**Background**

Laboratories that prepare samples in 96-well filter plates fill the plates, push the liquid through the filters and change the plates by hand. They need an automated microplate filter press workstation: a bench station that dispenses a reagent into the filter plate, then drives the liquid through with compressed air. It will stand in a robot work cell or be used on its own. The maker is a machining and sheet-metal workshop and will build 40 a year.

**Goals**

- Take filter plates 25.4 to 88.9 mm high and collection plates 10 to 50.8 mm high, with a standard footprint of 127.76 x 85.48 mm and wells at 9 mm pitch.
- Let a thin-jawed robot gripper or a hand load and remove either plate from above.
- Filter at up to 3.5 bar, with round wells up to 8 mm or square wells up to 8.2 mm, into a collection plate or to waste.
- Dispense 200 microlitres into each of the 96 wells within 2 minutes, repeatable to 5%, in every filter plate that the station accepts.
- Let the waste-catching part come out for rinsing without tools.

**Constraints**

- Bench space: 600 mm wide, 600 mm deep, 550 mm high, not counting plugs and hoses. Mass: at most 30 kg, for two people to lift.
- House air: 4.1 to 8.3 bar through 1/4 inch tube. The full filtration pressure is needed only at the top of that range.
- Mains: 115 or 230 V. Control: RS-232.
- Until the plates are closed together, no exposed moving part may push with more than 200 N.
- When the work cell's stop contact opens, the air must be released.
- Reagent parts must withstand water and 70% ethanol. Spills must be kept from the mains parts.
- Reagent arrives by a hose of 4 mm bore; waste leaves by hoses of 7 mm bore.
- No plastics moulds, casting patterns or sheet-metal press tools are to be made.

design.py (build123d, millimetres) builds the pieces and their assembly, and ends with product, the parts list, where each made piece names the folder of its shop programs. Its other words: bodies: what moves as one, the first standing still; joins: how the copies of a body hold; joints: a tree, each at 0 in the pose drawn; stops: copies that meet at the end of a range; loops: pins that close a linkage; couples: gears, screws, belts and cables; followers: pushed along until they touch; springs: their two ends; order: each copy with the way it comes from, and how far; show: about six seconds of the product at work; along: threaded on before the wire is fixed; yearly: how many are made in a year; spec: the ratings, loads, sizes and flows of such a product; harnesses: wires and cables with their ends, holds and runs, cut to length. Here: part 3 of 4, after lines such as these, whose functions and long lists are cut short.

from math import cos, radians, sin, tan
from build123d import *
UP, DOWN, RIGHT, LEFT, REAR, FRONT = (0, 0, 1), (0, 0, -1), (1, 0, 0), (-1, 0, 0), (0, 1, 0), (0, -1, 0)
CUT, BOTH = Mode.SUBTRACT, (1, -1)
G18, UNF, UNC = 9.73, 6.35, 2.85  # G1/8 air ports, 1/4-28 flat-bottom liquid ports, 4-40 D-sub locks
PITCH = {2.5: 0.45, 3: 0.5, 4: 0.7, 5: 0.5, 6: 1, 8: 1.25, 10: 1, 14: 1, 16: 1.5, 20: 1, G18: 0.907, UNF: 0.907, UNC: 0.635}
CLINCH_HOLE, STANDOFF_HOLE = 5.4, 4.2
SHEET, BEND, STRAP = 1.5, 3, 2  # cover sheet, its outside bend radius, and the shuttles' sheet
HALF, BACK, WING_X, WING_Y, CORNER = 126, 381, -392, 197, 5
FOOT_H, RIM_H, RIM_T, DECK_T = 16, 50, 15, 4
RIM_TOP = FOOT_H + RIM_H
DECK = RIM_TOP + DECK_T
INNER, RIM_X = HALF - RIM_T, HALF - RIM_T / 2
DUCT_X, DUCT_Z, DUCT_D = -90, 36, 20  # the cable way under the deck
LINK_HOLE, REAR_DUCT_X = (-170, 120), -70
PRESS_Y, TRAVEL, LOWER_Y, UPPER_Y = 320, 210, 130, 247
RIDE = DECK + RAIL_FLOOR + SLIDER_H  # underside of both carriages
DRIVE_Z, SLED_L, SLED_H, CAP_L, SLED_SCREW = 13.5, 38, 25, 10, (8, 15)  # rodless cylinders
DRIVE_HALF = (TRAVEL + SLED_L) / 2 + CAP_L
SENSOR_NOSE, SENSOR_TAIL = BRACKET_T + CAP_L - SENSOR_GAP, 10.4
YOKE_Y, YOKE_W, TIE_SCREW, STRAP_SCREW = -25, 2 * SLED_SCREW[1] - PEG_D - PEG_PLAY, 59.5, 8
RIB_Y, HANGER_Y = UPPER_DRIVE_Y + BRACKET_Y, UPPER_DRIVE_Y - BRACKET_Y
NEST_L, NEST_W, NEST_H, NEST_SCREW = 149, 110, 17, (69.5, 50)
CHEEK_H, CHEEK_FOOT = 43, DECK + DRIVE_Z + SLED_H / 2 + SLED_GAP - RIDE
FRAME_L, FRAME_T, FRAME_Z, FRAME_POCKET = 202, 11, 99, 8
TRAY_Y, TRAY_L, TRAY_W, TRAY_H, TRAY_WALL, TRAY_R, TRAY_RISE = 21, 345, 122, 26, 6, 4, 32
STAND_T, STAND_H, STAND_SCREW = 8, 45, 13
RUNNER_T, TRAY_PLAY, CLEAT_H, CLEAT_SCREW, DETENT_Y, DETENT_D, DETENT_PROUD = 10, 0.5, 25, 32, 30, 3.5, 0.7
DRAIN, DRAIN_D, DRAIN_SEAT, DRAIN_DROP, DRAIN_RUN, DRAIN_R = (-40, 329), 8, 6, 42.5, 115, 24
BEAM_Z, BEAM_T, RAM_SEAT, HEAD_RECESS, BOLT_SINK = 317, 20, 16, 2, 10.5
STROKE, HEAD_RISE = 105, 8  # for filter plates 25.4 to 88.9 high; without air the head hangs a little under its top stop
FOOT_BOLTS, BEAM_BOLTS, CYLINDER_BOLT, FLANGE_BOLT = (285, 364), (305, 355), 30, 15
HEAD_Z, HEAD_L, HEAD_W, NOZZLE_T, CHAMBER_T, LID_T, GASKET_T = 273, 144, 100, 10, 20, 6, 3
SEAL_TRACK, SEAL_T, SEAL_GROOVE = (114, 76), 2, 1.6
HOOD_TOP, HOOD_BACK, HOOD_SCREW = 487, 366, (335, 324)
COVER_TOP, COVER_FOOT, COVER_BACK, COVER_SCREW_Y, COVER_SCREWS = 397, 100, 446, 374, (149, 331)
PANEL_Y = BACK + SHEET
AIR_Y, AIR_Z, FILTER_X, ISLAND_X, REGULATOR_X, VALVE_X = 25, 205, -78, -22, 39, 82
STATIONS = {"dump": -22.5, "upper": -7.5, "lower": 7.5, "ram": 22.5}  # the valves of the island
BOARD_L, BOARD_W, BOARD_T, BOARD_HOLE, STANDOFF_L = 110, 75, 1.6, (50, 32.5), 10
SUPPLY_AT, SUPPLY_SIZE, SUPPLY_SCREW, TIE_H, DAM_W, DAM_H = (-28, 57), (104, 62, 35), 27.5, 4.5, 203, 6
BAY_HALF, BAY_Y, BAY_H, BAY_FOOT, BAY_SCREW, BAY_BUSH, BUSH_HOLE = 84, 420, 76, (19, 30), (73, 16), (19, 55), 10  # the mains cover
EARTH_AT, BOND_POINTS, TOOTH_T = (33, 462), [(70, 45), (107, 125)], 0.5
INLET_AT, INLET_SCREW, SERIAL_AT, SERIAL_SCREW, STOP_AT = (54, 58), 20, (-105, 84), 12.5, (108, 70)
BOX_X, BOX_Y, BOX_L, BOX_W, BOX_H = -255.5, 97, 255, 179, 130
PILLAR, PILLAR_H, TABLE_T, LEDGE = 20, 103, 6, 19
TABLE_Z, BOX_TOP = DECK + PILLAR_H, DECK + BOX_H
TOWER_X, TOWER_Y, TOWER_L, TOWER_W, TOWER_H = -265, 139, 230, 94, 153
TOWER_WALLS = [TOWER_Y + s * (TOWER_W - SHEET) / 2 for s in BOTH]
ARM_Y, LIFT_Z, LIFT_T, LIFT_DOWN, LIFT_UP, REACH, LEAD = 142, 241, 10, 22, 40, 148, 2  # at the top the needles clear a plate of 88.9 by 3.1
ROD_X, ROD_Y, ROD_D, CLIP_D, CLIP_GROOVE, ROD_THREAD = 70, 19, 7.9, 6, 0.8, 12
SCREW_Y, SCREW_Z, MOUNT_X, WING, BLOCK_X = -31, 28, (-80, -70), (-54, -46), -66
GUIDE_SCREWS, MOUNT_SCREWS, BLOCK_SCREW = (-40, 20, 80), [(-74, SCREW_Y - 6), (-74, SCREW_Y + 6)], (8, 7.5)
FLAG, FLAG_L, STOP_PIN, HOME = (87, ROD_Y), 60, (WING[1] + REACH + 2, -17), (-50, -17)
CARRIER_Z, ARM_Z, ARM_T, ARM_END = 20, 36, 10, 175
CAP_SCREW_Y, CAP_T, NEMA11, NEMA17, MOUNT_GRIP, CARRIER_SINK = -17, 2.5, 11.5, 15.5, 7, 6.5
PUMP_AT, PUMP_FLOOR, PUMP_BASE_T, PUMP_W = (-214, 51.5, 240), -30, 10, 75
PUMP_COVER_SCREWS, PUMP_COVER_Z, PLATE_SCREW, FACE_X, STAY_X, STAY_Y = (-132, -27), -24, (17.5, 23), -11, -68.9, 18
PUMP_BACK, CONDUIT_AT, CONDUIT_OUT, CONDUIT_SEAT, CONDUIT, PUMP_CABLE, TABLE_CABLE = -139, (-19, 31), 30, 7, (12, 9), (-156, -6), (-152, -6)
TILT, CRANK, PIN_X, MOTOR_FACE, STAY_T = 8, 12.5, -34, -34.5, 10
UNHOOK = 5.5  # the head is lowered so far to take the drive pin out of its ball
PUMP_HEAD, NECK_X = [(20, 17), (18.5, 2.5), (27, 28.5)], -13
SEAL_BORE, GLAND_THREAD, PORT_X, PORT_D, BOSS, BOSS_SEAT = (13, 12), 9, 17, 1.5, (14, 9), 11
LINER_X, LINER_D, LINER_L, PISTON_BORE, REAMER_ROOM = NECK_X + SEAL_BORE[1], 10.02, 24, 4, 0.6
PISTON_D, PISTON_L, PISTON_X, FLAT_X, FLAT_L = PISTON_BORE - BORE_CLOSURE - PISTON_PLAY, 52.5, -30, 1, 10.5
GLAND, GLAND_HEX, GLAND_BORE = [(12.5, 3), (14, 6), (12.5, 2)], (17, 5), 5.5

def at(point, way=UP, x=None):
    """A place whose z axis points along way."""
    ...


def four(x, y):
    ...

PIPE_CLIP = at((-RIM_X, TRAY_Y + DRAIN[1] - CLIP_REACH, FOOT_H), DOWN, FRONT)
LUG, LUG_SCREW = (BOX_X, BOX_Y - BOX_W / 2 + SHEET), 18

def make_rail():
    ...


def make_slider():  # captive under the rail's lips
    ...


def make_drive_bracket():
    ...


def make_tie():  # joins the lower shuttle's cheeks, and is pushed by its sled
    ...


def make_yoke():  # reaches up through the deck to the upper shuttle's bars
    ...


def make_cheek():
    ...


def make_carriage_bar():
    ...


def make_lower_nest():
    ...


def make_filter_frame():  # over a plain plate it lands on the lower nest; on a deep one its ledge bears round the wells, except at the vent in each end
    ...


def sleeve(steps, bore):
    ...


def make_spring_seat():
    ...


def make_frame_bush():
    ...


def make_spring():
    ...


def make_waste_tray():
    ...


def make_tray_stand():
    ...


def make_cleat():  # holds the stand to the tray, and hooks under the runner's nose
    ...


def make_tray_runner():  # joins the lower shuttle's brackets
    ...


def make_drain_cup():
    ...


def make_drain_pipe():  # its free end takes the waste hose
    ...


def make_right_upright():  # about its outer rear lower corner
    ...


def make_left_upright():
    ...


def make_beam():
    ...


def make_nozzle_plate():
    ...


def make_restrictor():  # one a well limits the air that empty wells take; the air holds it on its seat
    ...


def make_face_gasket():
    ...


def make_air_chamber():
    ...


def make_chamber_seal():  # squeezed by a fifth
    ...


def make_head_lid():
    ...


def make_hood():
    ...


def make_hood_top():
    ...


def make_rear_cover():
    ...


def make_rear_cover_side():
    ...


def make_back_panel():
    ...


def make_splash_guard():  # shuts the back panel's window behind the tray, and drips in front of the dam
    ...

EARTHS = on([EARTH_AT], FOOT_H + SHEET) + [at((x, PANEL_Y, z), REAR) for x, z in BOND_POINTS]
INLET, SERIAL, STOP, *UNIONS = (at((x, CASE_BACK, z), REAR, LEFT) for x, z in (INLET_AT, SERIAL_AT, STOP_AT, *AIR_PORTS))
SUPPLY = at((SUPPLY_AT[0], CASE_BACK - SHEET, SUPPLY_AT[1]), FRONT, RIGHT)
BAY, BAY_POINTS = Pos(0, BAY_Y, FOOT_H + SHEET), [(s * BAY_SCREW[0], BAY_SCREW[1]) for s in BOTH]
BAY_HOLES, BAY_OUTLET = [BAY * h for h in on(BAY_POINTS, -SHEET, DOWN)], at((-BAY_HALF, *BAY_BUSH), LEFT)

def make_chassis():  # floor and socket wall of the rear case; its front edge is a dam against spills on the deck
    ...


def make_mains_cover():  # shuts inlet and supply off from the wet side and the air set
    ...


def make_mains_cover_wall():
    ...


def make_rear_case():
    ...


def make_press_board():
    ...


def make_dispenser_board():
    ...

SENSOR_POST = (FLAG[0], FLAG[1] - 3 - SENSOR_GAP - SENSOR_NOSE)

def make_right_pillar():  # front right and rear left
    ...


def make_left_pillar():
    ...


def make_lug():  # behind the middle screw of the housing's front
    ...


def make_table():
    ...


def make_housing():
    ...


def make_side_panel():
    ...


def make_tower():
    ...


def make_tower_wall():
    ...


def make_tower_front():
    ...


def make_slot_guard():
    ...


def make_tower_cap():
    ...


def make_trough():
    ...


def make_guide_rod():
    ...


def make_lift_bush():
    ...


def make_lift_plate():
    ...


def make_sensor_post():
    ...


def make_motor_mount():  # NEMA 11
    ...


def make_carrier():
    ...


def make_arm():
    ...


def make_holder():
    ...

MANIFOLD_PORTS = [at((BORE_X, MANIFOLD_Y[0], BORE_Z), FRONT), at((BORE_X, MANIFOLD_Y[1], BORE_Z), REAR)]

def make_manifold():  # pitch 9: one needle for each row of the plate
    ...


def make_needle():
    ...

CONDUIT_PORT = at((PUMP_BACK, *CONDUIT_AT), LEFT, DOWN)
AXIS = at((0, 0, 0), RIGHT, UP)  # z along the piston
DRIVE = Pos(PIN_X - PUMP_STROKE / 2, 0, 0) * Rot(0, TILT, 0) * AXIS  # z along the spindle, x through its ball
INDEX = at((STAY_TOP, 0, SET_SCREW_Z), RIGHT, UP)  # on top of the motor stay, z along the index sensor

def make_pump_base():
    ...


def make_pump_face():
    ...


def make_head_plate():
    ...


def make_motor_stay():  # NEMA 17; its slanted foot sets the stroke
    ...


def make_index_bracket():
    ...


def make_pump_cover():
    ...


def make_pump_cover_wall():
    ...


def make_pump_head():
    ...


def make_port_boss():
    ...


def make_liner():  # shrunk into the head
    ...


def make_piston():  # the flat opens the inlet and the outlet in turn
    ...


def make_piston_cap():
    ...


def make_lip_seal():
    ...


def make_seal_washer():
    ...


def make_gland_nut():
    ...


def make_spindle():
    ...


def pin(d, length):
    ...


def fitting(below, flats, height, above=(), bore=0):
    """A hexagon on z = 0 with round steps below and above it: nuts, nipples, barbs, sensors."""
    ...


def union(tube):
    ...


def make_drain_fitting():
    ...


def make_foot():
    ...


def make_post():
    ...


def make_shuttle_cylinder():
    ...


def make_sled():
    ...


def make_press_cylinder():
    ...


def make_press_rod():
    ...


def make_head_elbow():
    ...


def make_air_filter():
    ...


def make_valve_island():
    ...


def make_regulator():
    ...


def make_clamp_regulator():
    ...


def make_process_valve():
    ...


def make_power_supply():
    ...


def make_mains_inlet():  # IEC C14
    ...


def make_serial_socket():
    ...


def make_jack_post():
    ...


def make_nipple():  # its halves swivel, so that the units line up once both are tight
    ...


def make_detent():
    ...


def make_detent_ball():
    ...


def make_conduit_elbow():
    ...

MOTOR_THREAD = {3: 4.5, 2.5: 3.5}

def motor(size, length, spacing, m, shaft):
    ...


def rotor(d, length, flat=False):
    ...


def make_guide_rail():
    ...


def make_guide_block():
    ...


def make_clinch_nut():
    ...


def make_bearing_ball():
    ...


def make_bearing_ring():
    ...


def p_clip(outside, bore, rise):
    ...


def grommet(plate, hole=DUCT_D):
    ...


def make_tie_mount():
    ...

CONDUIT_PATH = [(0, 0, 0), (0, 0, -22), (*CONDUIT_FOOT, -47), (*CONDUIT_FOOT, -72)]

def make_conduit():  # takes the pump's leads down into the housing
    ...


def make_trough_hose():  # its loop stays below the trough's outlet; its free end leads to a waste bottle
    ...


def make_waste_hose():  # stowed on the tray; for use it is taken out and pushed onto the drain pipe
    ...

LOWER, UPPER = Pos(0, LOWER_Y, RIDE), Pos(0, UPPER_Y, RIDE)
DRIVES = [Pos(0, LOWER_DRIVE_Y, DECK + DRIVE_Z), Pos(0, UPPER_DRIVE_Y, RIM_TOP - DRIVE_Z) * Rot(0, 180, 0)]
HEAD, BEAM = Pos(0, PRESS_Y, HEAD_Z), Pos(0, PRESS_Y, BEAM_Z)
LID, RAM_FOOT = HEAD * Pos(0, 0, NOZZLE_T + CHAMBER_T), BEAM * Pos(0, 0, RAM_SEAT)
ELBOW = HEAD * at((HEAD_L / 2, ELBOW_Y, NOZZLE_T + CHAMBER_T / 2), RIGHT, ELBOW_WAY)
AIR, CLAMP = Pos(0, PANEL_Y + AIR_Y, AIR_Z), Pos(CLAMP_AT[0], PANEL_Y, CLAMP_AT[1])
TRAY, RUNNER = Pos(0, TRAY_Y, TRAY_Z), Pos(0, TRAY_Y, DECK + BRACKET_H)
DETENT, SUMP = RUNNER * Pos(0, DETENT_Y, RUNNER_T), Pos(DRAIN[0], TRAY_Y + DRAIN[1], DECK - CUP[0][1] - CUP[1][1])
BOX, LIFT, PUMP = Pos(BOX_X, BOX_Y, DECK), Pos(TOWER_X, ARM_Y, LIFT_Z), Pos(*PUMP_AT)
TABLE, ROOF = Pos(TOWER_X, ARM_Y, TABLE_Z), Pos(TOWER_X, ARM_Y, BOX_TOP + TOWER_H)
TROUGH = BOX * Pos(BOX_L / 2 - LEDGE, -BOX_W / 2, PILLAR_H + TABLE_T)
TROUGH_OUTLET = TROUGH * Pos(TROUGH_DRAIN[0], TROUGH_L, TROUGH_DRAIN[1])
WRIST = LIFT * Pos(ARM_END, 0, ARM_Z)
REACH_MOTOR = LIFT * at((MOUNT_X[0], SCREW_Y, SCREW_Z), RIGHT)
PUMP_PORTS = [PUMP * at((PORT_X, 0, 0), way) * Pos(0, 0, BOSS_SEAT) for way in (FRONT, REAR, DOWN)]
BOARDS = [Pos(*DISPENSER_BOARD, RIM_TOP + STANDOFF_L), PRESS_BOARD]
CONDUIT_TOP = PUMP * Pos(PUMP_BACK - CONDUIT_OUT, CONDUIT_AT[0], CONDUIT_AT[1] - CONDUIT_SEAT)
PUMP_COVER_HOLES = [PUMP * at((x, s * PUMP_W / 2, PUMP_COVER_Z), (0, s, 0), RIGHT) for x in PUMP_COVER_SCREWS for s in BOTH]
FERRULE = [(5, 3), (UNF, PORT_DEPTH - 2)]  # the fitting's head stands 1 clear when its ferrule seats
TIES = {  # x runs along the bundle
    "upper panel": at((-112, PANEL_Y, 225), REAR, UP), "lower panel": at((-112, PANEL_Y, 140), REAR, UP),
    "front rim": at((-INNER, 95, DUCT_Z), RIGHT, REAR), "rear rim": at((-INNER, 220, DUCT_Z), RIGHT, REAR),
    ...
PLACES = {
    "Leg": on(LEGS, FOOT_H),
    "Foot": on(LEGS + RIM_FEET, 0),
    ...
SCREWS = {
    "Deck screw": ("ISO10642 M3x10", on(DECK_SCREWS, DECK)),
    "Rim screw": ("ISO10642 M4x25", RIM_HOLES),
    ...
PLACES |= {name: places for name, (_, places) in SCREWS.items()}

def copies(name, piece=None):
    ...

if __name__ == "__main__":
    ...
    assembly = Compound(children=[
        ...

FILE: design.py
        *copies("Foot", make_foot()),  # Foot
        *copies("Rail", make_rail()),  # Rail
        *copies("Slider", make_slider()),  # Slider
        *copies("Shuttle cylinder", make_shuttle_cylinder()),  # Shuttle cylinder
        *copies("Sled", make_sled()),  # Sled
        *copies("Drive bracket", make_drive_bracket()),  # Drive bracket
        *copies("Cylinder nut", fitting([], 16, 5, bore=10)),  # Cylinder nut
        *copies("Bracket nut", fitting([], 7, 3.2, bore=4)),  # Bracket nut
        *copies("Sensor", fitting([(5, SENSOR_NOSE)], 8, 2.5, [(5, SENSOR_TAIL - 2.5)])),  # Sensor
        *copies("Cheek", make_cheek()),  # Cheek
        LOWER * Pos(0, 0, CHEEK_FOOT) * make_tie(),  # Tie-1
        LOWER * Pos(0, 0, CHEEK_H) * make_lower_nest(),  # Lower nest-1
        UPPER * Pos(0, YOKE_Y) * make_yoke(),  # Yoke-1
        *copies("Carriage bar", make_carriage_bar()),  # Carriage bar
        *copies("Post", make_post()),  # Post
        *copies("Spring seat", make_spring_seat()),  # Spring seat
        *copies("Spring", make_spring()),  # Spring
        *copies("Frame bush", make_frame_bush()),  # Frame bush
        UPPER * Pos(0, 0, FRAME_Z) * make_filter_frame(),  # Filter frame-1
        RUNNER * make_tray_runner(),  # Tray runner-1
        DETENT * make_detent(),  # Detent-1
        DETENT * make_detent_ball(),  # Detent ball-1
        TRAY * make_waste_tray(),  # Waste tray-1
        Pos(0, TRAY_Y, DECK) * make_tray_stand(),  # Tray stand-1
        TRAY * Pos(0, STAND_T) * make_cleat(),  # Cleat-1
        SUMP * make_drain_cup(),  # Drain cup-1
        *copies("Panel nut", fitting([], 19, 4, bore=16)),  # Panel nut
        SUMP * at((0, 0, 0), DOWN) * make_drain_fitting(),  # Drain fitting-1
        SUMP * Pos(0, 0, -DRAIN_SEAT) * make_drain_pipe(),  # Drain pipe-1
        PIPE_CLIP * p_clip(DRAIN_D + 1.6, DRAIN_D, 5),  # Pipe clip-1
        Pos(0, LOWER_Y + NEST_W / 2, RIDE + CHEEK_H + NEST_H) * make_waste_hose(),  # Waste hose-1
        Pos(HALF, BACK, RIM_TOP) * make_right_upright(),  # Right upright-1
        Pos(-HALF, BACK, RIM_TOP) * make_left_upright(),  # Left upright-1
        BEAM * make_beam(),  # Beam-1
        RAM_FOOT * make_press_cylinder(),  # Press cylinder-1
        LID * Pos(0, 0, LID_T) * make_press_rod(),  # Press rod-1
        LID * make_head_lid(),  # Head lid-1
        HEAD * Pos(0, 0, NOZZLE_T) * make_air_chamber(),  # Air chamber-1
        HEAD * Pos(0, 0, NOZZLE_T + SEAL_GROOVE - SEAL_T) * make_chamber_seal(),  # Chamber seal-1
        HEAD * make_nozzle_plate(),  # Nozzle plate-1
        *copies("Restrictor", make_restrictor()),  # Restrictor
        HEAD * Pos(0, 0, -GASKET_T) * make_face_gasket(),  # Face gasket-1
        ELBOW * make_head_elbow(),  # Head elbow-1
        Pos(0, HOOD_BACK, BEAM_Z) * make_hood(),  # Hood-1
        Pos(0, HOOD_BACK, HOOD_TOP) * make_hood_top(),  # Hood top-1
        Pos(0, HOOD_BACK, COVER_FOOT) * make_rear_cover(),  # Rear cover-1
        *copies("Rear cover side", make_rear_cover_side()),  # Rear cover side
        Pos(0, HOOD_BACK, FOOT_H) * make_rear_case(),  # Rear case-1
        Pos(0, BACK, DECK) * make_back_panel(),  # Back panel-1
        Pos(0, BACK, FOOT_H) * make_chassis(),  # Chassis-1
        Pos(0, PANEL_Y, DECK) * make_splash_guard(),  # Splash guard-1
        BAY * make_mains_cover(),  # Mains cover-1
        BAY * make_mains_cover_wall(),  # Mains cover wall-1
        BAY * BAY_OUTLET * grommet(SHEET, BUSH_HOLE),  # Cover bush-1
        AIR * Pos(FILTER_X, 0) * make_air_filter(),  # Air filter-1
        AIR * Pos(ISLAND_X, 0) * make_valve_island(),  # Valve island-1
        AIR * Pos(REGULATOR_X, 0) * make_regulator(),  # Regulator-1
        CLAMP * make_clamp_regulator(),  # Clamp regulator-1
        AIR * Pos(VALVE_X, 0) * make_process_valve(),  # Process valve-1
        *copies("Nipple", make_nipple()),  # Nipple
        *copies("Stud", pin(4, 12)),  # Stud
        *copies("Stud nut", fitting([], 7, 3.2, bore=4)),  # Stud nut
        UNIONS[0] * union(6.35),  # Air inlet-1
        *copies("Vent union", union(6)),  # Vent union
        *copies("Air inlet nut", fitting([], 17, 4, bore=14)),  # Air inlet nut
        STOP * fitting([(16, 10)], 18, 3, [(14, 7)]),  # Stop socket-1
        INLET * make_mains_inlet(),  # Mains inlet-1
        SERIAL * make_serial_socket(),  # Serial socket-1
        *copies("Jack post", make_jack_post()),  # Jack post
        SUPPLY * make_power_supply(),  # Power supply-1
        *copies("Earth stud", pin(4, 12)),  # Earth stud
        *copies("Toothed washer", sleeve([(8, TOOTH_T)], 4.3)),  # Toothed washer
        *copies("Earth nut", fitting([], 7, 3.2, bore=4)),  # Earth nut
        *copies("Bonding washer", sleeve([(6, TOOTH_T)], 3.2)),  # Bonding washer
        *copies("Cable bush", grommet(TABLE_T)),  # Cable bush
        Pos(*LINK_HOLE, DECK) * grommet(DECK_T),  # Deck bush-1
        *copies("Standoff", sleeve([(STANDOFF_HOLE, STANDOFF_L)], 3)),  # Standoff
        BOARDS[0] * make_dispenser_board(),  # Dispenser board-1
        BOARDS[1] * make_press_board(),  # Press board-1
        *copies("Right pillar", make_right_pillar()),  # Right pillar
        *copies("Left pillar", make_left_pillar()),  # Left pillar
        Pos(*LUG, DECK) * make_lug(),  # Lug-1
        BOX * Pos(0, 0, PILLAR_H) * make_table(),  # Table-1
        BOX * make_housing(),  # Housing-1
        BOX * Pos(BOX_L / 2, 0) * make_side_panel(),  # Side panel-1
        *copies("Clinch nut", make_clinch_nut()),  # Clinch nut
        Pos(TOWER_X, TOWER_Y, BOX_TOP) * make_tower(),  # Tower-1
        Pos(TOWER_X, TOWER_WALLS[0], BOX_TOP) * make_tower_wall(),  # Tower wall-1
        Pos(TOWER_X, TOWER_WALLS[1], BOX_TOP) * make_tower_front(),  # Tower front-1
        Pos(TOWER_X + TOWER_L / 2 - SHEET, ARM_Y, BOX_TOP) * make_slot_guard(),  # Slot guard-1
        *copies("Tower cap", make_tower_cap()),  # Tower cap
        TROUGH * make_trough(),  # Trough-1
        TROUGH_OUTLET * at((0, 0, 0), REAR) * fitting([(G18, 6)], 12, 5, [(7, 7), (8, 3), (7, 2)], 5),  # Trough barb-1
        TROUGH_OUTLET * Pos(0, 5.5) * make_trough_hose(),  # Trough hose-1
        *copies("Guide rod", make_guide_rod()),  # Guide rod
        *copies("Stop clip", sleeve([(12, 0.7)], CLIP_D)),  # Stop clip
        TABLE * Pos(0, ROD_Y) * motor(42, 40, NEMA17, 3, 6),  # Lift motor-1
        TABLE * Pos(0, ROD_Y) * rotor(6, 122),  # Lift screw-1
        LIFT * make_lift_plate(),  # Lift plate-1
        *copies("Lift bush", make_lift_bush()),  # Lift bush
        LIFT * Pos(*FLAG, LIFT_T - FLAG_L) * pin(6, FLAG_L),  # Flag pin-1
        LIFT * Pos(*STOP_PIN) * pin(4, 24),  # Stop pin-1
        TABLE * Pos(*SENSOR_POST, TABLE_T) * make_sensor_post(),  # Sensor post-1
        *copies("Lead nut", fitting([(10, 8)], 13, WING[0] - MOUNT_X[1], bore=6)),  # Lead nut
        LIFT * Pos(0, 0, LIFT_T) * make_guide_rail(),  # Guide rail-1
        LIFT * Pos(BLOCK_X, 0, LIFT_T) * make_guide_block(),  # Guide block-1
        LIFT * Pos(MOUNT_X[0], SCREW_Y, SCREW_Z) * make_motor_mount(),  # Motor mount-1
        REACH_MOTOR * motor(28, 32, NEMA11, 2.5, 6),  # Reach motor-1
        REACH_MOTOR * rotor(6, 185),  # Reach screw-1
        LIFT * Pos(BLOCK_X, 0, CARRIER_Z) * make_carrier(),  # Carrier-1
        *copies("Arm dowel", pin(3, 24)),  # Arm dowel
        WRIST * make_arm(),  # Arm-1
        WRIST * make_holder(),  # Holder-1
        WRIST * make_manifold(),  # Manifold-1
        *copies("Needle", make_needle()),  # Needle
        *copies("Tube nut", fitting(FERRULE, 8, 8, bore=1.6)),  # Tube nut
        WRIST * MANIFOLD_PORTS[1] * Pos(0, 0, 1) * fitting(FERRULE, 8, 4),  # Manifold plug-1
        PUMP * Pos(0, 0, PUMP_FLOOR) * make_pump_base(),  # Pump base-1
        PUMP * Pos(FACE_X, 0) * make_pump_face(),  # Pump face-1
        PUMP * make_head_plate(),  # Head plate-1
        PUMP * AXIS * make_pump_head(),  # Pump head-1
        PUMP * AXIS * Rot(0, 0, 30) * fitting([], 28, 5, bore=20),  # Lock nut-1
        *copies("Port boss", make_port_boss()),  # Port boss
        PUMP_PORTS[0] * Pos(0, 0, BOSS[1] + 1) * fitting(FERRULE, 14, 6, [(8, 4), (4, 5), (5, 2), (3.5, 3)], 1.6),  # Inlet barb-1
        PUMP * Pos(LINER_X, 0) * AXIS * make_liner(),  # Liner-1
        *copies("Lip seal", make_lip_seal()),  # Lip seal
        PUMP * Pos(LINER_X - 1.5, 0) * AXIS * make_seal_washer(),  # Seal washer-1
        PUMP * at((LINER_X - 2, 0, 0), LEFT) * make_gland_nut(),  # Gland nut-1
        PUMP * Pos(PISTON_X, 0) * AXIS * make_piston(),  # Piston-1
        PUMP * Pos(PIN_X, 0) * AXIS * make_piston_cap(),  # Piston cap-1
        PUMP * Pos(PIN_X, 0, -4) * pin(3, 18),  # Drive pin-1
        PUMP * Pos(PIN_X, 0, CRANK * cos(radians(TILT))) * make_bearing_ball(),  # Bearing ball-1
        PUMP * DRIVE * at((CRANK, 0, 0), RIGHT) * make_bearing_ring(),  # Bearing ring-1
        PUMP * DRIVE * make_spindle(),  # Spindle-1
        PUMP * DRIVE * make_motor_stay(),  # Motor stay-1
        PUMP * DRIVE * INDEX * make_index_bracket(),  # Index bracket-1
        PUMP * DRIVE * Pos(0, 0, MOTOR_FACE) * motor(42, 48, NEMA17, 3, 5),  # Pump motor-1
        PUMP * DRIVE * Pos(0, 0, MOTOR_FACE) * rotor(4.99, 24, flat=True),  # Pump shaft-1
        PUMP * make_pump_cover(),  # Pump cover-1
        *copies("Pump cover wall", make_pump_cover_wall()),  # Pump cover wall
        PUMP_COVER_HOLES[3] * p_clip(8, 5.5, 4.2),  # Tube clip-1
        PUMP * CONDUIT_PORT * make_conduit_elbow(),  # Conduit elbow-1
        CONDUIT_TOP * make_conduit(),  # Conduit-1
        *copies("Tie mount", make_tie_mount()),  # Tie mount
        *copies("Deck screw"),  # Deck screw
        *copies("Rim screw"),  # Rim screw
        *copies("Leg screw"),  # Leg screw
        *copies("Foot screw"),  # Foot screw
        *copies("Rail screw"),  # Rail screw
        *copies("Slider screw"),  # Slider screw
        *copies("Bracket screw"),  # Bracket screw
        *copies("Drive peg"),  # Drive peg
        *copies("Tie screw"),  # Tie screw
        *copies("Yoke screw"),  # Yoke screw
        *copies("Nest screw"),  # Nest screw
        *copies("Stand screw"),  # Stand screw
        *copies("Cleat screw"),  # Cleat screw
        *copies("Clip screw"),  # Clip screw
        *copies("Upright bolt"),  # Upright bolt
        *copies("Beam bolt"),  # Beam bolt
        *copies("Cylinder bolt"),  # Cylinder bolt
        *copies("Flange screw"),  # Flange screw
        *copies("Head screw"),  # Head screw
        *copies("Panel screw"),  # Panel screw
        *copies("Chassis screw"),  # Chassis screw
        *copies("Case screw"),  # Case screw
        *copies("Inlet screw"),  # Inlet screw
        *copies("Flange nut", fitting([], 5.5, 2.4, bore=3)),  # Flange nut
        *copies("Supply screw"),  # Supply screw
        *copies("Board screw"),  # Board screw
        *copies("Hood screw"),  # Hood screw
        *copies("Cover screw"),  # Cover screw
        *copies("Pillar screw"),  # Pillar screw
        *copies("Table screw"),  # Table screw
        *copies("Housing screw"),  # Housing screw
        *copies("Side screw"),  # Side screw
        *copies("Trough screw"),  # Trough screw
        *copies("Rod screw"),  # Rod screw
        *copies("Post screw"),  # Post screw
        *copies("Lift motor screw"),  # Lift motor screw
        *copies("Guide screw"),  # Guide screw
        *copies("Mount screw"),  # Mount screw
        *copies("Reach motor screw"),  # Reach motor screw
        *copies("Carrier screw"),  # Carrier screw
        *copies("Arm screw"),  # Arm screw
        *copies("Holder screw"),  # Holder screw
        *copies("Manifold screw"),  # Manifold screw
        *copies("Cap screw"),  # Cap screw
        *copies("Pump screw"),  # Pump screw
        *copies("Stay screw"),  # Stay screw
        *copies("Pump motor screw"),  # Pump motor screw
        *copies("Set screw"),  # Set screw
        *copies("Index screw"),  # Index screw
        *copies("Plate screw"),  # Plate screw
        *copies("Pump cover screw"),  # Pump cover screw
    ])


# What each piece is
def made(material, finish, names):
    return {name: {"folder": name.lower().replace(" ", "_"), "material": material, "finish": finish} for name in names.split(", ")}


def bought(name, finish=None, material=None, grams=None, threads=(), **more):
    given = {"bought": name, "finish": finish, "material": material, "grams": grams, "threads": list(threads), **more}
    return {key: value for key, value in given.items() if value}


def thread(d, start, end, male=False, pitch=None):
    start, end = (p if isinstance(p, tuple) else (0, 0, p) for p in (start, end))
    return {"male": male, "d": d, "pitch": pitch or PITCH[d], "from": start, "to": end}


def tapped(m, points, start, end):
    return [thread(m, (*p, start), (*p, end)) for p in points]


def ported(width, sides=BOTH):
    return [thread(G18, (s * width / 2, 0, 0), (s * (width / 2 - 8), 0, 0)) for s in sides]


ALU, STEEL, BLACK, BLACK_PLASTIC, HOSE_GREEN = "aluminium", "stainless steel", "#1b1b1d anodised", "black plastic", "#7f9c8a plastic"
SHUTTLE = f"rodless air cylinder, magnet coupled, bore 10, stroke {TRAVEL} to order, with 4 mm push-in ports"
RAM = f"compact guided air cylinder, low friction, bore 63, stroke {STROKE} to order, with restrictor elbows and analogue position sensor"
PLUNGER = "ball plunger M6 x 14, stainless with acetal ball, 5 N, stroke 1, with thread patch"
LIFT_MOTOR, PUMP_MOTOR = "stepper motor NEMA 17, 1.0 A 4 W, with Tr6x2 lead screw", "stepper motor NEMA 17, 1.2 A 6 W"
ARM_MOTOR, GUIDE, BALL = "stepper motor NEMA 11, 0.67 A 3 W, with Tr6x2 lead screw", "miniature linear guide MGN9H, 195 long", "spherical plain bearing 3 x 10"
FERRULE_THREAD = [thread(UNF, 0, -FERRULE[1][1], True)]
PIECES = {
    **made("aluminium 6061-T6", ALU, "Front rim, Right rim, Left rim, Rear rim, End rim, Wing rim, Rib, Leg, Drive bracket, Cheek, Carriage bar, "
           "Cleat, Right upright, Left upright, Beam, Right pillar, Left pillar, Lug, Table, Lift plate, Motor mount, Carrier, Motor stay, Spindle, "
           "Sensor post, Tray runner"),
    **made("aluminium 6061-T6", BLACK, "Deck, Filter frame, Waste tray, Tray stand, Head lid, Air chamber, Nozzle plate, Tower cap, "
           "Arm, Holder, Pump base, Pump face, Head plate"),
    **made("aluminium 6063-T6", ALU, "Rail"),
    **made("aluminium 5052-H32", "white paint", "Hood, Hood top, Rear cover, Rear cover side, Rear case, Chassis, Housing, Side panel, Tower, "
           "Tower wall, Tower front, Slot guard"),
    **made("aluminium 5052-H32", ALU, "Mains cover, Mains cover wall"),
    **made("aluminium 5052-H32", BLACK, "Splash guard"),
    **made("stainless steel 304", STEEL, "Tie, Yoke, Spring, Back panel, Pump cover, Pump cover wall"),
    **made("stainless steel 303", STEEL, "Guide rod, Piston cap, Gland nut"),
    **made("stainless steel 17-4PH", STEEL, "Lower nest"),  # aged to H1025
    **made("stainless steel 316", STEEL, "Drain pipe, Restrictor, Needle, Pump head, Port boss"),
    **made("acetal (POM)", "white plastic", "Slider, Spring seat"),
    **made("phosphor bronze", "bronze", "Lift bush"),
    **made("phosphor bronze", "tin", "Frame bush"),
    **made("PTFE", "white plastic", "Lip seal, Seal washer"),
    **made("ceramic ZrO2", "white plastic", "Liner, Piston"),
    **made("PP", "#ecebd8 plastic", "Trough, Drain cup"),
    **made("PEEK", "#c9b494 plastic", "Manifold"),
    **made("silicone", "dark grey rubber", "Face gasket"),
    **made("rubber EPDM", "black rubber", "Chamber seal"),
    **made("FR4", "green plastic", "Press board, Dispenser board"),

    **made("aluminium 6061-T6", ALU, "Index bracket"),
    **{name: bought(standard, STEEL) for name, (standard, _) in SCREWS.items()},
    **{name: bought(standard, STEEL) for name, standard in {
        "Rib dowel": "ISO2338 6x20", "Rim dowel": "ISO2338 6x20", "Flag pin": "ISO2338 6x60", "Stop pin": "ISO2338 4x24", "Arm dowel": "ISO2338 3x24",
        "Cylinder nut": "ISO4035 M10x1", "Flange nut": "ISO4032 M3", "Bracket nut": "ISO4032 M4",
        "Stud": "STUD M4x12", "Earth stud": "STUD M4x12", "Stud nut": "ISO4032 M4", "Earth nut": "ISO4032 M4", "Standoff": "STANDOFF M3x10",
        "Clinch nut": "CLINCH M4", "Stop clip": "DIN6799 6"}.items()},
    "Drive pin": bought("hardened dowel pin ISO 8734 3 x 18, stainless C1", STEEL, "stainless steel 420", 1),
    "Foot": bought("rubber foot 24 x 16 with steel washer", "black rubber", "rubber", 8),
    "Post": bought("shoulder screw ISO 7379 8 x 100, M6, stainless", STEEL, STEEL, 47, [thread(6, 0, -11, True)]),
    "Shuttle cylinder": bought(SHUTTLE, STEEL, STEEL, 70, [thread(10, (0, s * DRIVE_HALF, 0), (0, s * (DRIVE_HALF + 16), 0), True) for s in BOTH]),
    "Sled": bought(SHUTTLE, ALU, ALU, 60, tapped(3, four(*SLED_SCREW), SLED_H / 2, SLED_H / 2 - 5)),
    "Sensor": bought("inductive proximity sensor M5x0.5, 24 V 0.2 W, NPN, range 1.5, with lock nut", STEEL, STEEL, 5, [thread(5, 0, -SENSOR_NOSE, True)]),
    "Press cylinder": bought(RAM, ALU, ALU, 1150, tapped(8, four(CYLINDER_BOLT, CYLINDER_BOLT), 0, 18)),
    "Press rod": bought(RAM, STEEL, STEEL, 600, tapped(6, [(s * FLANGE_BOLT, 0) for s in BOTH], 0, 12)),
    "Head elbow": bought("push-in swivel elbow G1/8 for 6 mm hose", "#b9b4a6 plastic", "PBT", 12, [thread(G18, 0, -6, True)]),
    "Nipple": bought("swivel double nipple G1/8 with sealing rings", "chrome", "brass", 9, [thread(G18, 0, -6, True), thread(G18, 6, 12, True)]),
    "Air filter": bought("air filter G1/8, 5 micron, 10 bar, with automatic drain and inlet elbow", "light grey plastic", ALU, 110, ported(40, [1])),
    "Valve island": bought("valve island, solenoid valves 24 V 1 W, spring return: a soft-start dump valve at its inlet, two 5/2 with regulator plates "
                           "set to 4.1 bar, one 5/2 with its own feed port; with throttle silencers", ALU, ALU, 360, ported(60)),
    "Regulator": bought("electronic pressure regulator 0 to 5 bar, G1/8, 24 V 3 W", "light grey plastic", ALU, 250, ported(50)),
    "Clamp regulator": bought("electronic pressure regulator 0 to 9 bar, 6 mm push-in ports, 24 V 3 W", "light grey plastic", ALU, 150),
    "Process valve": bought("3/2 solenoid valve G1/8, 500 l/min, 24 V 2 W, vents when off, with two elbows", BLACK_PLASTIC, ALU, 90, ported(24, [-1])),
    "Air inlet": bought("push-in bulkhead union M14x1, 1/4 inch to 6 mm", "chrome", "brass", 24, [thread(14, 0, -20, True)]),
    "Vent union": bought("push-in bulkhead union M14x1, 6 mm", "chrome", "brass", 24, [thread(14, 0, -20, True)]),
    "Panel nut": bought("thin nut M16x1.5", "chrome", "brass", 4, [thread(16, 0, 4)]),
    "Stop socket": bought("M12 panel socket with leads, M16x1.5", "chrome", "brass", 18, [thread(16, 0, -10, True)]),
    "Air inlet nut": bought("thin nut M14x1", "chrome", "brass", 4, [thread(14, 0, 4)]),
    "Mains inlet": bought("IEC C14 inlet with two-pole switch and fuse T2A, 250 V", BLACK_PLASTIC, "PA6", 35),
    "Serial socket": bought("D-sub 9 panel socket, solder cups, with 4-40 rivet nuts", STEEL, "steel", 8,
                            tapped(UNC, [(s * SERIAL_SCREW, 0) for s in BOTH], -SHEET, -SHEET - 4)),
    "Jack post": bought("female screwlock 4-40 UNC", "chrome", "brass", 1, [thread(UNC, 0, -6, True)]),
    "Power supply": bought("enclosed power supply 85 to 264 V in, 24 V 75 W", ALU, ALU, 250, tapped(3, [(s * SUPPLY_SCREW, 0) for s in BOTH], 0, 4)),
    "Waste hose": bought("PVC hose 10 x 7, green", HOSE_GREEN, "soft PVC", 45, tube=10, flexible=True),
    "Trough hose": bought("PVC drain hose 10 x 7, green", HOSE_GREEN, "soft PVC", 35, tube=10, flexible=True),
    "Drain fitting": bought("compression fitting G1/8 for 8 mm tube, 316, with sealing ring", STEEL, STEEL, 22, [thread(G18, 0, -8, True)]),
    "Trough barb": bought("hose barb G1/8 for 7 mm bore, PP", "white plastic", "PP", 2, [thread(G18, 0, -6, True)]),
    "Lift motor": bought(LIFT_MOTOR, "black paint", "steel", 280, tapped(3, four(NEMA17, NEMA17), 0, -MOTOR_THREAD[3])),
    "Lift screw": bought(LIFT_MOTOR, STEEL, STEEL, 27, [thread(6, 4, 122, True, LEAD)]),
    "Reach motor": bought(ARM_MOTOR, "black paint", "steel", 110, tapped(2.5, four(NEMA11, NEMA11), 0, -MOTOR_THREAD[2.5])),
    "Reach screw": bought(ARM_MOTOR, STEEL, STEEL, 40, [thread(6, 4, 185, True, LEAD)]),
    "Lead nut": bought("lead nut Tr6x2 with M10x1 mounting thread", "bronze", "bronze", 18, [thread(6, -8, 16, pitch=LEAD), thread(10, 0, -8, True)]),
    "Guide rail": bought(GUIDE, STEEL, STEEL, 74),
    "Guide block": bought(GUIDE, STEEL, STEEL, 26, tapped(3, four(*BLOCK_SCREW), 10, 7)),
    "Tube nut": bought("flangeless fitting 1/4-28 with ferrule for 1.6 tube, PEEK", "#c9a56a plastic", "PEEK", 1, FERRULE_THREAD),
    "Manifold plug": bought("port plug 1/4-28, PEEK", "#c9a56a plastic", "PEEK", 1, FERRULE_THREAD),
    "Inlet barb": bought("barb adapter 1/4-28 for 4 mm bore, PVDF", "white plastic", "PVDF", 2, FERRULE_THREAD),
    "Lock nut": bought("thin lock nut M20x1, stainless", STEEL, STEEL, 14, [thread(20, 0, 5)]),
    "Pump motor": bought(PUMP_MOTOR, "black paint", "steel", 350, tapped(3, four(NEMA17, NEMA17), 0, -MOTOR_THREAD[3])),
    "Pump shaft": bought(PUMP_MOTOR, STEEL, STEEL, 8),
    "Tube clip": bought("nylon P-clip 5 mm", BLACK_PLASTIC, "PA6", 1),
    "Pipe clip": bought("stainless P-clip 8 mm", STEEL, STEEL, 3),
    "Detent": bought(PLUNGER, STEEL, STEEL, 2, [thread(6, -DETENT_PROUD, -14 - DETENT_PROUD, True)]),
    "Detent ball": bought(PLUNGER, "white plastic", "acetal (POM)", 0.03),
    "Conduit elbow": bought("conduit elbow M16x1.5 for 12 mm conduit", BLACK_PLASTIC, "PA6", 9, [thread(16, 0, -8, True)]),
    "Conduit": bought("flexible PVC conduit 12 x 9", "grey plastic", "soft PVC", 5, flexible=True),
    "Toothed washer": bought("toothed lock washer DIN 6798 A 4.3", STEEL, STEEL, 0.2),
    "Bonding washer": bought("toothed lock washer DIN 6798 A 3.2", STEEL, STEEL, 0.1),
    "Cable bush": bought("rubber grommet, bore 16, for a 20 mm hole in 6 mm plate", "black rubber", "rubber EPDM", 2),
    "Deck bush": bought("rubber grommet, bore 16, for a 20 mm hole in 4 mm plate", "black rubber", "rubber EPDM", 2),
    "Cover bush": bought("rubber grommet, bore 6, for a 10 mm hole in 1.5 mm sheet", "black rubber", "rubber EPDM", 1),
    "Tie mount": bought("self-adhesive cable tie mount 19 x 19", "white plastic", "PA6", 1),
    "Bearing ball": bought(BALL, STEEL, "steel", 1),
    "Bearing ring": bought(BALL, STEEL, "steel", 1),
}
PIECES["Pump head"]["threads"] = [thread(20, NECK_X, NECK_X + PUMP_HEAD[0][1], True), thread(14, NECK_X, NECK_X + GLAND_THREAD)]
PIECES["Head plate"]["threads"] = [thread(20, (0, 0, 0), (-7, 0, 0))]
PIECES["Gland nut"]["threads"] = [thread(14, GLAND[0][1], GLAND[0][1] + GLAND[1][1], True)]


def named(names):
    """Copies by name; a piece's name without a number stands for all its copies."""
    return [copy for name in names.split(", ")
            for copy in ([name] if name[-1].isdigit() or name[0] == "@" else [f"{name}-{k + 1}" for k in range(len(PLACES.get(name, [0])))])]


def some(name, first, last):
    return ", ".join(f"{name}-{k}" for k in range(first, last + 1))


def joined(names, to, how):
    return [[copy, to, how] for copy in named(names)]


def point(place, x=0, y=0, z=0):
    return tuple((place * Pos(x, y, z)).position)


def joint(name, kind, parent, child, place, axis, span=None, **more):
    return {"name": name, "type": kind, "on": parent, "moves": child, "at": point(place), "axis": axis, **({"range": span} if span else {}), **more}


def put(names, way=None, travel=40, **more):
    return [{"put": named(names), **({"from": way, "travel": travel} if way else {}), **more}]


def fit(names, travel=25, sense=1):
    """Screws, nuts and fittings go in along their own axes: one step for each direction."""
    ways = {}
    for copy in named(names):
        name, _, k = copy.rpartition("-")
        way = PLACES[name][int(k) - 1].z_axis.direction * sense
        ways.setdefault((name, tuple(round(c, 5) + 0 for c in way)), []).append(copy)
    return [{"put": group, "from": way, "travel": travel} for (_, way), group in ways.items()]


def group(name, *steps):
    return [{"group": name, "steps": sum(steps, [])}]


SPINDLE_WAY, BALL_WAY, STOW_WAY = tuple(DRIVE.z_axis.direction), tuple(DRIVE.x_axis.direction), (0, -cos(radians(14)), sin(radians(14)))
UNDER_HEAD = {"lower shuttle": PRESS_Y - LOWER_Y, "upper shuttle": PRESS_Y - UPPER_Y}
TURN, STOW = 360 / LEAD, 340  # degrees of a lead screw for 1 mm; how far the waste hose is drawn out
ORDER = sum([
    # base and upper shuttle drive
    put("Deck"), fit(some("Standoff", 1, 4), sense=-1), put("Leg", DOWN), fit("Leg screw"), put("Rail", UP), fit("Rail screw"),
    group("upper drive", put("Shuttle cylinder-2, Sled-2"), put("Rib", REAR), put("Drive bracket-3", FRONT),
          fit("Cylinder nut-3, Cylinder nut-4, Sensor-3, Sensor-4, Rib dowel")),
    put("Drain cup", UP), fit("Panel nut-1"), put("Drain fitting", DOWN), put("Drain pipe", DOWN),
    put("@upper drive", DOWN), fit(some("Bracket screw", 1, 2), 50), fit("Bracket nut"), put("Yoke", DOWN, 70), fit(some("Drive peg", 5, 8)),
    group("rear rim", put("Rear rim"), fit(some("Rim dowel", 1, 2))), group("right rim", put("Right rim"), fit("Rim dowel-3")),
    group("left rim", put("Left rim"), fit("Rim dowel-4"), put("Wing rim", LEFT), put("End rim", LEFT), fit("Rim dowel-5, " + some("Rim screw", 5, 8))),
    put("@rear rim", DOWN, 60), put("@right rim", RIGHT), put("@left rim", LEFT), fit(some("Rim screw", 1, 4)), put("Front rim", FRONT),
    fit("Deck screw"), put("Pipe clip", LEFT, 50), fit("Clip screw"),
    put("Foot", DOWN), fit("Foot screw"), put("Deck bush", UP), fit(some("Tie mount", 3, 6), 10),
    # upper nest
    group("right bar", put("Carriage bar-1"), put(some("Slider", 5, 6), DOWN), fit(some("Slider screw", 5, 6))),
    group("left bar", put("Carriage bar-2"), put(some("Slider", 7, 8), DOWN), fit(some("Slider screw", 7, 8))),
    put("@right bar", FRONT, 280), put("@left bar", FRONT, 280), fit("Yoke screw", 12),
    # lower nest and tray
    group("lower drive", put("Shuttle cylinder-1, Sled-1"), put("Drive bracket-1", FRONT), put("Drive bracket-2", REAR),
          fit("Cylinder nut-1, Cylinder nut-2, Sensor-1, Sensor-2")),
    group("right cheek", put("Cheek-1"), put(some("Slider", 1, 2), DOWN), fit(some("Slider screw", 1, 2))),
    group("left cheek", put("Cheek-2"), put(some("Slider", 3, 4), DOWN), fit(some("Slider screw", 3, 4))),
    put("@lower drive", UP), put("@right cheek", FRONT, 160), put("@left cheek", FRONT, 160),
    put("Tie", UP), fit("Tie screw, " + some("Drive peg", 1, 4)),
    put("Tray runner", UP), fit(some("Bracket screw", 3, 6), 50),
    group("tray", put("Waste tray"), put("Cleat", DOWN), fit("Cleat screw", 40), put("Tray stand", FRONT), fit("Stand screw")),
    put("@tray", path=[(0, -15, 0), (0, 0, 60)]), put("Detent, Detent ball", path=[(0, 0, -14), (-150, 0, 0)]),
    put("Lower nest", UP), fit("Nest screw"),
    group("frame", put("Filter frame"), put("Frame bush", DOWN)),
    put("Spring seat", UP), put("Spring", UP), put("@frame", UP), fit("Post", 120),
    # press
    put("Right upright, Left upright", UP), fit("Upright bolt", 70),
    group("nozzles", put("Nozzle plate"), fit("Restrictor", 10)),
    group("ram", put("Beam"), put("Press cylinder, Press rod", UP), fit("Cylinder bolt", 40), put("Head lid", DOWN), fit("Flange screw"),
          put("Air chamber", DOWN), put("Chamber seal", DOWN), put("@nozzles", DOWN), fit("Head screw", 40), put("Face gasket", DOWN),
          put("Head elbow", RIGHT)),
    put("@ram", UP, 60), fit("Beam bolt, Tie mount-8", 40),
    # air set, supply and press board
    group("air set", put("Valve island"), put("Nipple-1", LEFT), put("Air filter", LEFT), put("Nipple-2", RIGHT), put("Regulator", RIGHT),
          put("Nipple-3", RIGHT), put("Process valve", RIGHT)),
    group("panel", put("Back panel"), fit("Stud, Earth stud-3, " + some("Standoff", 5, 8), sense=-1),
          put("Clamp regulator, Splash guard", REAR), fit(some("Stud nut", 5, 8) + ", Toothed washer-3, Earth nut-3"),
          put("@air set", REAR), fit(some("Stud nut", 1, 4)),
          put("Press board", REAR), fit(some("Board screw", 5, 8) + ", Tie mount-1, Tie mount-2, Tie mount-7, Tie mount-11, Tie mount-12")),
    put("@panel", REAR), fit("Panel screw"),
    group("mains cover", put("Mains cover"), fit(some("Clinch nut", 9, 10)), put("Mains cover wall", FRONT), put("Cover bush", LEFT)),
    group("chassis", put("Chassis"), fit(some("Clinch nut", 7, 8), 10), fit(some("Earth stud", 1, 2), sense=-1), fit(some("Toothed washer", 1, 2)),
          fit(some("Earth nut", 1, 2)), put("Air inlet, Vent union, Stop socket", REAR), fit("Air inlet nut, Panel nut-2"),
          put("Mains inlet, Serial socket", path=[(0, -30, 0), (0, 0, 100)]), fit("Jack post, Inlet screw, Flange nut"),
          put("Power supply", FRONT, 30), fit("Supply screw"),
          put("@mains cover", path=[(0, -20, 0), (0, 0, 100)]), fit(some("Toothed washer", 4, 5)), fit(some("Case screw", 3, 4))),
    put("@chassis", REAR), fit(some("Bonding washer", 1, 3) + ", Chassis screw", 12),
    # dispenser housing and arm drive
    put("Right pillar, Left pillar, Lug", UP), fit("Pillar screw"), put("Dispenser board", UP), fit(some("Board screw", 1, 4)),
    group("table", put("Table"), put("Lift motor, Lift screw", DOWN, 135), fit("Lift motor screw"), put("Guide rod, Sensor post", UP),
          fit("Rod screw, Post screw, Sensor-5, Cable bush")),
    put("@table", UP, 50), fit("Table screw, Tie mount-10"),
    group("housing", put("Housing"), fit(some("Clinch nut", 1, 4))), put("@housing", UP, 295), fit("Housing screw"),
    group("lift", put("Lift plate"), put("Lift bush", DOWN), put("Flag pin, Stop pin", UP, 70), fit("Lead nut-1, Sensor-6, Tie mount-9"),
          put("Guide rail, Guide block", UP), fit("Guide screw"), group("carrier", put("Carrier"), fit("Arm dowel")), put("@carrier", UP),
          fit("Carrier screw, Lead nut-2"),
          group("reach drive", put("Motor mount"), put("Reach motor, Reach screw", LEFT, 200), fit("Reach motor screw")),
          put("@reach drive", LEFT, 200), fit("Mount screw")),
    put("@lift", UP, 165), put("Stop clip", REAR, 15),
    group("tower", put("Tower"), put("Slot guard", LEFT, 20), put("Tower wall", REAR), put("Tower front", FRONT), fit(some("Clinch nut", 5, 6))),
    put("@tower", UP, 165), put("Arm", path=[(0, 0, 9), (220, 0, 0)]), fit("Arm screw", 90), put("Tower cap", UP), fit("Cap screw"),
    put("Holder", DOWN, 20), fit("Holder screw"), put("Trough", FRONT, 200), fit("Trough screw", 50), put("Trough barb", REAR, 15),
    group("manifold", put("Manifold"), fit("Needle"), put("Manifold plug", REAR), fit("Tube nut-2")),
    put("@manifold", path=[(11, 0, 0), (0, 0, 15), (30, 0, 0)]), fit("Manifold screw"),
    # pump
    group("piston", put("Piston cap"), put("Drive pin", UP), put("Piston", RIGHT)),
    group("pump head", put("Pump head"), fit("Port boss"), put("Liner", LEFT), put("Lock nut", LEFT), put("Head plate", LEFT),
          put("Lip seal-1", LEFT), put("Seal washer", LEFT), put("Lip seal-2", LEFT), put("Gland nut", LEFT), put("@piston", LEFT, 60),
          put("Inlet barb", FRONT), fit("Tube nut-1")),
    group("pump drive", put("Motor stay"), put("Pump motor, Pump shaft", tuple(-c for c in SPINDLE_WAY)), fit("Pump motor screw"),
          group("spindle", put("Spindle"), put("Bearing ring, Bearing ball", BALL_WAY)), put("@spindle", SPINDLE_WAY), fit("Set screw"),
          put("Index bracket", BALL_WAY), fit("Index screw, Sensor-7")),
    group("pump", put("Pump base"), put("@pump drive", UP), put("Pump face", UP), fit("Stay screw"),
          put("@pump head", path=[(0, 0, -UNHOOK), (40, 0, 0)]), fit("Plate screw")),
    group("pump cover", put("Pump cover"), put("Pump cover wall-1", REAR), put("Pump cover wall-2", FRONT),
          put("Conduit elbow", LEFT), fit("Panel nut-3"), put("Conduit", DOWN, 10)),
    group("pump unit", put("@pump"), put("@pump cover", UP, 90), put("Tube clip", FRONT), fit("Pump cover screw")),
    put("@pump unit", UP, 150), put(some("Pump screw", 1, 2), path=[(0, 0, 20), (-45, 0, 0)]), fit(some("Pump screw", 3, 4), 20),
    # covers and hoses
    put("Side panel", RIGHT, 15), fit("Side screw", 10),
    put("Trough hose", in_place="wound"),  # pushed onto its barb and draped by hand
    group("hood", put("Hood"), put("Hood top", UP, 100)), put("@hood", UP, 180), fit("Hood screw"),
    group("rear cover", put("Rear cover"), put("Rear cover side-1", RIGHT), put("Rear cover side-2", LEFT)),
    put("@rear cover", UP, 310), put("Rear case", REAR, 140), fit(some("Bonding washer", 4, 11) + ", Cover screw, Case screw-1, Case screw-2"),
    put("Waste hose", in_place="wound"),  # coiled and laid in by hand
], [])


# Wires and hoses
def plugs(board_name, *refs):
    return {ref: {"board": f"{board_name} board-1", "ref": ref, "keyed": "label"} for ref in refs}


def end(copy, by, where, out, **more):
    return {"on": named(copy)[0], "by": by, "at": where, "out": tuple(out), **more}


def ties(bundle, *names):
    return {name: {"tie": f"Tie mount-{list(TIES).index(name) + 1}", "at": point(TIES[name], z=TIE_H + bundle / 2),
                   "along": tuple(TIES[name].x_axis.direction)} for name in names}


def cores(nets, colours, amps, first=1):
    """Nets in the order of their pins; the pins at the near end are counted from first."""
    return [[net, str(first + k), str(k + 1), colour, amps] for k, (net, colour) in enumerate(zip(nets.split(), colours.split()))]


def wires(near, far, size, *conductors):
    return [[net, f"{near}.{a}", f"{far}.{b}", f"{size} {colour}", amps] for net, a, b, colour, amps in cores(*conductors)]


def coils(near, axis, amps):
    return wires(near, "motor", "AWG26 flex", " ".join(f"{axis}_{coil}" for coil in ("1B", "1A", "2A", "2B")), "black green red blue", amps)


def sensor_cable(near, first, far, net):
    return {"kind": "3x0.1 sensor cable", "d": 2.9, "from": near, "to": far, "cores": cores(f"+24V GND {net}", SENSOR_COLOURS, 0.01, first)}


def sensor(k):
    place = PLACES["Sensor"][k - 1]
    return end(f"Sensor-{k}", "lead", point(place, z=SENSOR_TAIL), place.z_axis.direction)


def hose_core(near, far, kind="blue PU hose 4x2.5", d=4):
    return {"kind": kind, "d": d, "from": near, "to": far}


def hose_line(name, after, near, far, way, kind="blue PU hose 6x4", d=6):
    return {"name": name, "after": after, "ends": {"a": near, "b": far}, "runs": [["a", *way, "b"]], "cables": [hose_core("a", "b", kind, d)]}


def valve_port(station, y, out=DOWN):
    return end("Valve island", "fitting", point(AIR, ISLAND_X + STATIONS[station], y, 32 * out[2]), out)


def shuttle_port(k, s):
    return end(f"Shuttle cylinder-{k}", "fitting", point(DRIVES[k - 1], 20, s * (DRIVE_HALF - CAP_L / 2)), DRIVES[k - 1].x_axis.direction)


def ring(k, out):
    return end(f"Earth stud-{k}", "ring M4", point(EARTHS[k - 1], z=TOOTH_T), out, row=tuple(EARTHS[k - 1].z_axis.direction))


def supply_terminal(x, y):
    return end("Power supply", "ferrule", point(SUPPLY, x, y, SUPPLY_SIZE[2]), FRONT, row=UP, pitch=5)


def union_port(copy, k):
    return end(copy, "fitting", point(UNIONS[k], z=-20), FRONT)


SENSOR_COLOURS = "brown blue black"
CONDUIT_WAY = [point(PUMP, *TABLE_CABLE, -75), *(point(CONDUIT_TOP, *p) for p in CONDUIT_PATH[:0:-1]), point(CONDUIT_TOP, z=CONDUIT_SEAT),
               point(PUMP * CONDUIT_PORT, z=-12)]
HARNESSES = [
    {"name": "Mains", "after": "Supply screw-1",
     "ends": {"inlet": end("Mains inlet", "spade 4.8", point(INLET, 0, 14, -28), FRONT, row=LEFT, pitch=14), "supply": supply_terminal(36, 14)},
     "runs": [{"via": ["inlet", 60, "supply"], "cover": "sleeve"}], "wires": wires("inlet", "supply", "0.75 mm2 600 V", "L N", "brown blue", 0.8)},
    {"name": "Earth", "after": "Supply screw-1",
     "ends": {"inlet": end("Mains inlet", "spade 4.8", point(INLET, 0, -13, -28), FRONT), "supply": supply_terminal(36, 4),
              "stud": ring(1, FRONT)},
     "runs": [["inlet", 45, "stud"], ["stud", 65, "supply"]],
     "wires": [["PE", f"{a}.1", f"{b}.1", "1 mm2 green-yellow"] for a, b in (("inlet", "stud"), ("stud", "supply"))]},
    {"name": "Frame bond", "after": "Chassis screw-1", "ends": {"chassis": ring(2, UP), "panel": ring(3, DOWN)},
     "runs": [["chassis", 75, (92, 392, 82), "panel"]], "wires": [["PE", "chassis.1", "panel.1", "1 mm2 green-yellow"]]},
    {"name": "Supply leads", "after": "Supply screw-1",
     "ends": {"supply": supply_terminal(-26, 14), "J1": plugs("Press", "J1")["J1"] | {"after": "Chassis screw-1", "fitted_in_place": True}},
     "runs": [{"via": ["supply", 255, point(BAY * BAY_OUTLET), (-96, 436, 110), (-92, 436, 230), "J1"], "cover": "twisted"}],
     "wires": wires("J1", "supply", "AWG20", "VIN GND", "red black", 1.6)},
    {"name": "Main loom", "after": "Board screw-1",
     "ends": {**plugs("Press", "J2", "J3", "J6", "J7"), "link": plugs("Dispenser", "J1")["J1"],
              "serial": end("Serial socket", "solder", point(SERIAL, z=-12), FRONT,
                            pins={str(k): point(SERIAL, 2.77 * (k - 3), 1.4, -12) for k in (2, 3, 5)}),
              "s1": sensor(1), "s2": sensor(2), "s3": sensor(3), "s4": sensor(4),
              "p1": shuttle_port(1, -1), "p2": shuttle_port(1, 1), "p3": shuttle_port(2, -1), "p4": shuttle_port(2, 1),
              "v1": valve_port("lower", 15), "v2": valve_port("lower", 25), "v3": valve_port("upper", 15), "v4": valve_port("upper", 25)},
     "holds": {**ties(10, "upper panel", "lower panel"), **ties(8.5, "rear rim"), **ties(7, "front rim", "front deck", "rear deck"),
               "duct": {"at": (REAR_DUCT_X, 388, DUCT_Z), "along": REAR}, "notch": {"at": (25, 398, 92), "along": REAR}},
     "runs": [*([ref, length, "upper panel"] for ref, length in {"J2": 98, "J3": 75, "J6": 90, "J7": 85}.items()),
              {"via": ["upper panel", 86, "lower panel"], "cover": "braid"},
              ["lower panel", 120, "serial"], ["lower panel", 130, (-98, 405, 70), "duct"],
              ["lower panel", 175, (-75, 398, 108), (-10, 420, 108), "notch"],
              ["duct", 155, "v3"], ["duct", 160, "v4"], ["duct", 90, (REAR_DUCT_X + 4, 366, DUCT_Z), "s4"],
              ["duct", 150, (REAR_DUCT_X, 370, DUCT_Z + 5), (DUCT_X, RIB_Y, DUCT_Z + 5), "p4"],
              ["duct", 180, (REAR_DUCT_X - 3, 370, DUCT_Z - 3), (DUCT_X - 3, RIB_Y, DUCT_Z - 3), "rear rim"],
              ["rear rim", 285, (-RIM_X, LINK_HOLE[1], DUCT_Z), (*LINK_HOLE, DECK), (-190, 108, 118), "link"],
              ["rear rim", 126, "front rim", 110, "p3"], ["front rim", 140, "s3"],
              ["notch", 100, "v1"], ["notch", 105, "v2"], ["notch", 34, "s2"], ["notch", 70, "p2"],
              ["notch", 114, "rear deck", 161, "front deck", 58, "p1"], ["front deck", 115, (42, 62, 82), "s1"]],
     "wires": [["TXD", "J3.1", "serial.2", "AWG26 white"], ["RXD", "J3.2", "serial.3", "AWG26 yellow"], ["GND", "J3.3", "serial.5", "AWG26 black"]],
     "cables": [{"kind": "4x0.25 cable", "d": 4.6, "from": "J2", "to": "link",
                 "cores": cores("+24V GND LINK_TX LINK_RX", "brown blue white black", 1)},
                sensor_cable("J6", 1, "s1", "LOW_OUT"), sensor_cable("J6", 4, "s2", "LOW_IN"),
                sensor_cable("J7", 1, "s3", "UP_OUT"), sensor_cable("J7", 4, "s4", "UP_IN"), *(hose_core(f"v{k}", f"p{k}") for k in (1, 2, 3, 4))]},
    {"name": "Valve leads", "after": "Panel screw-1",
     "ends": {**plugs("Press", "J4"), "island": end("Valve island", "lead", point(AIR, ISLAND_X - 14, 20, 32), UP),
              "valve": end("Process valve", "lead", point(AIR, VALVE_X, 0, 48), UP)},
     "holds": ties(2.8, "right panel"), "runs": [["J4", 44, "island"], ["J4", 105, (-10, 412, 283), "right panel", 90, "valve"]],
     "wires": wires("J4", "island", "AWG24", "RUN V_UPPER V_LOWER V_PRESS GND", "red white yellow grey black", 0.1)
     + wires("J4", "valve", "AWG24", "RUN V_AIR", "red violet", 0.1, 6)},
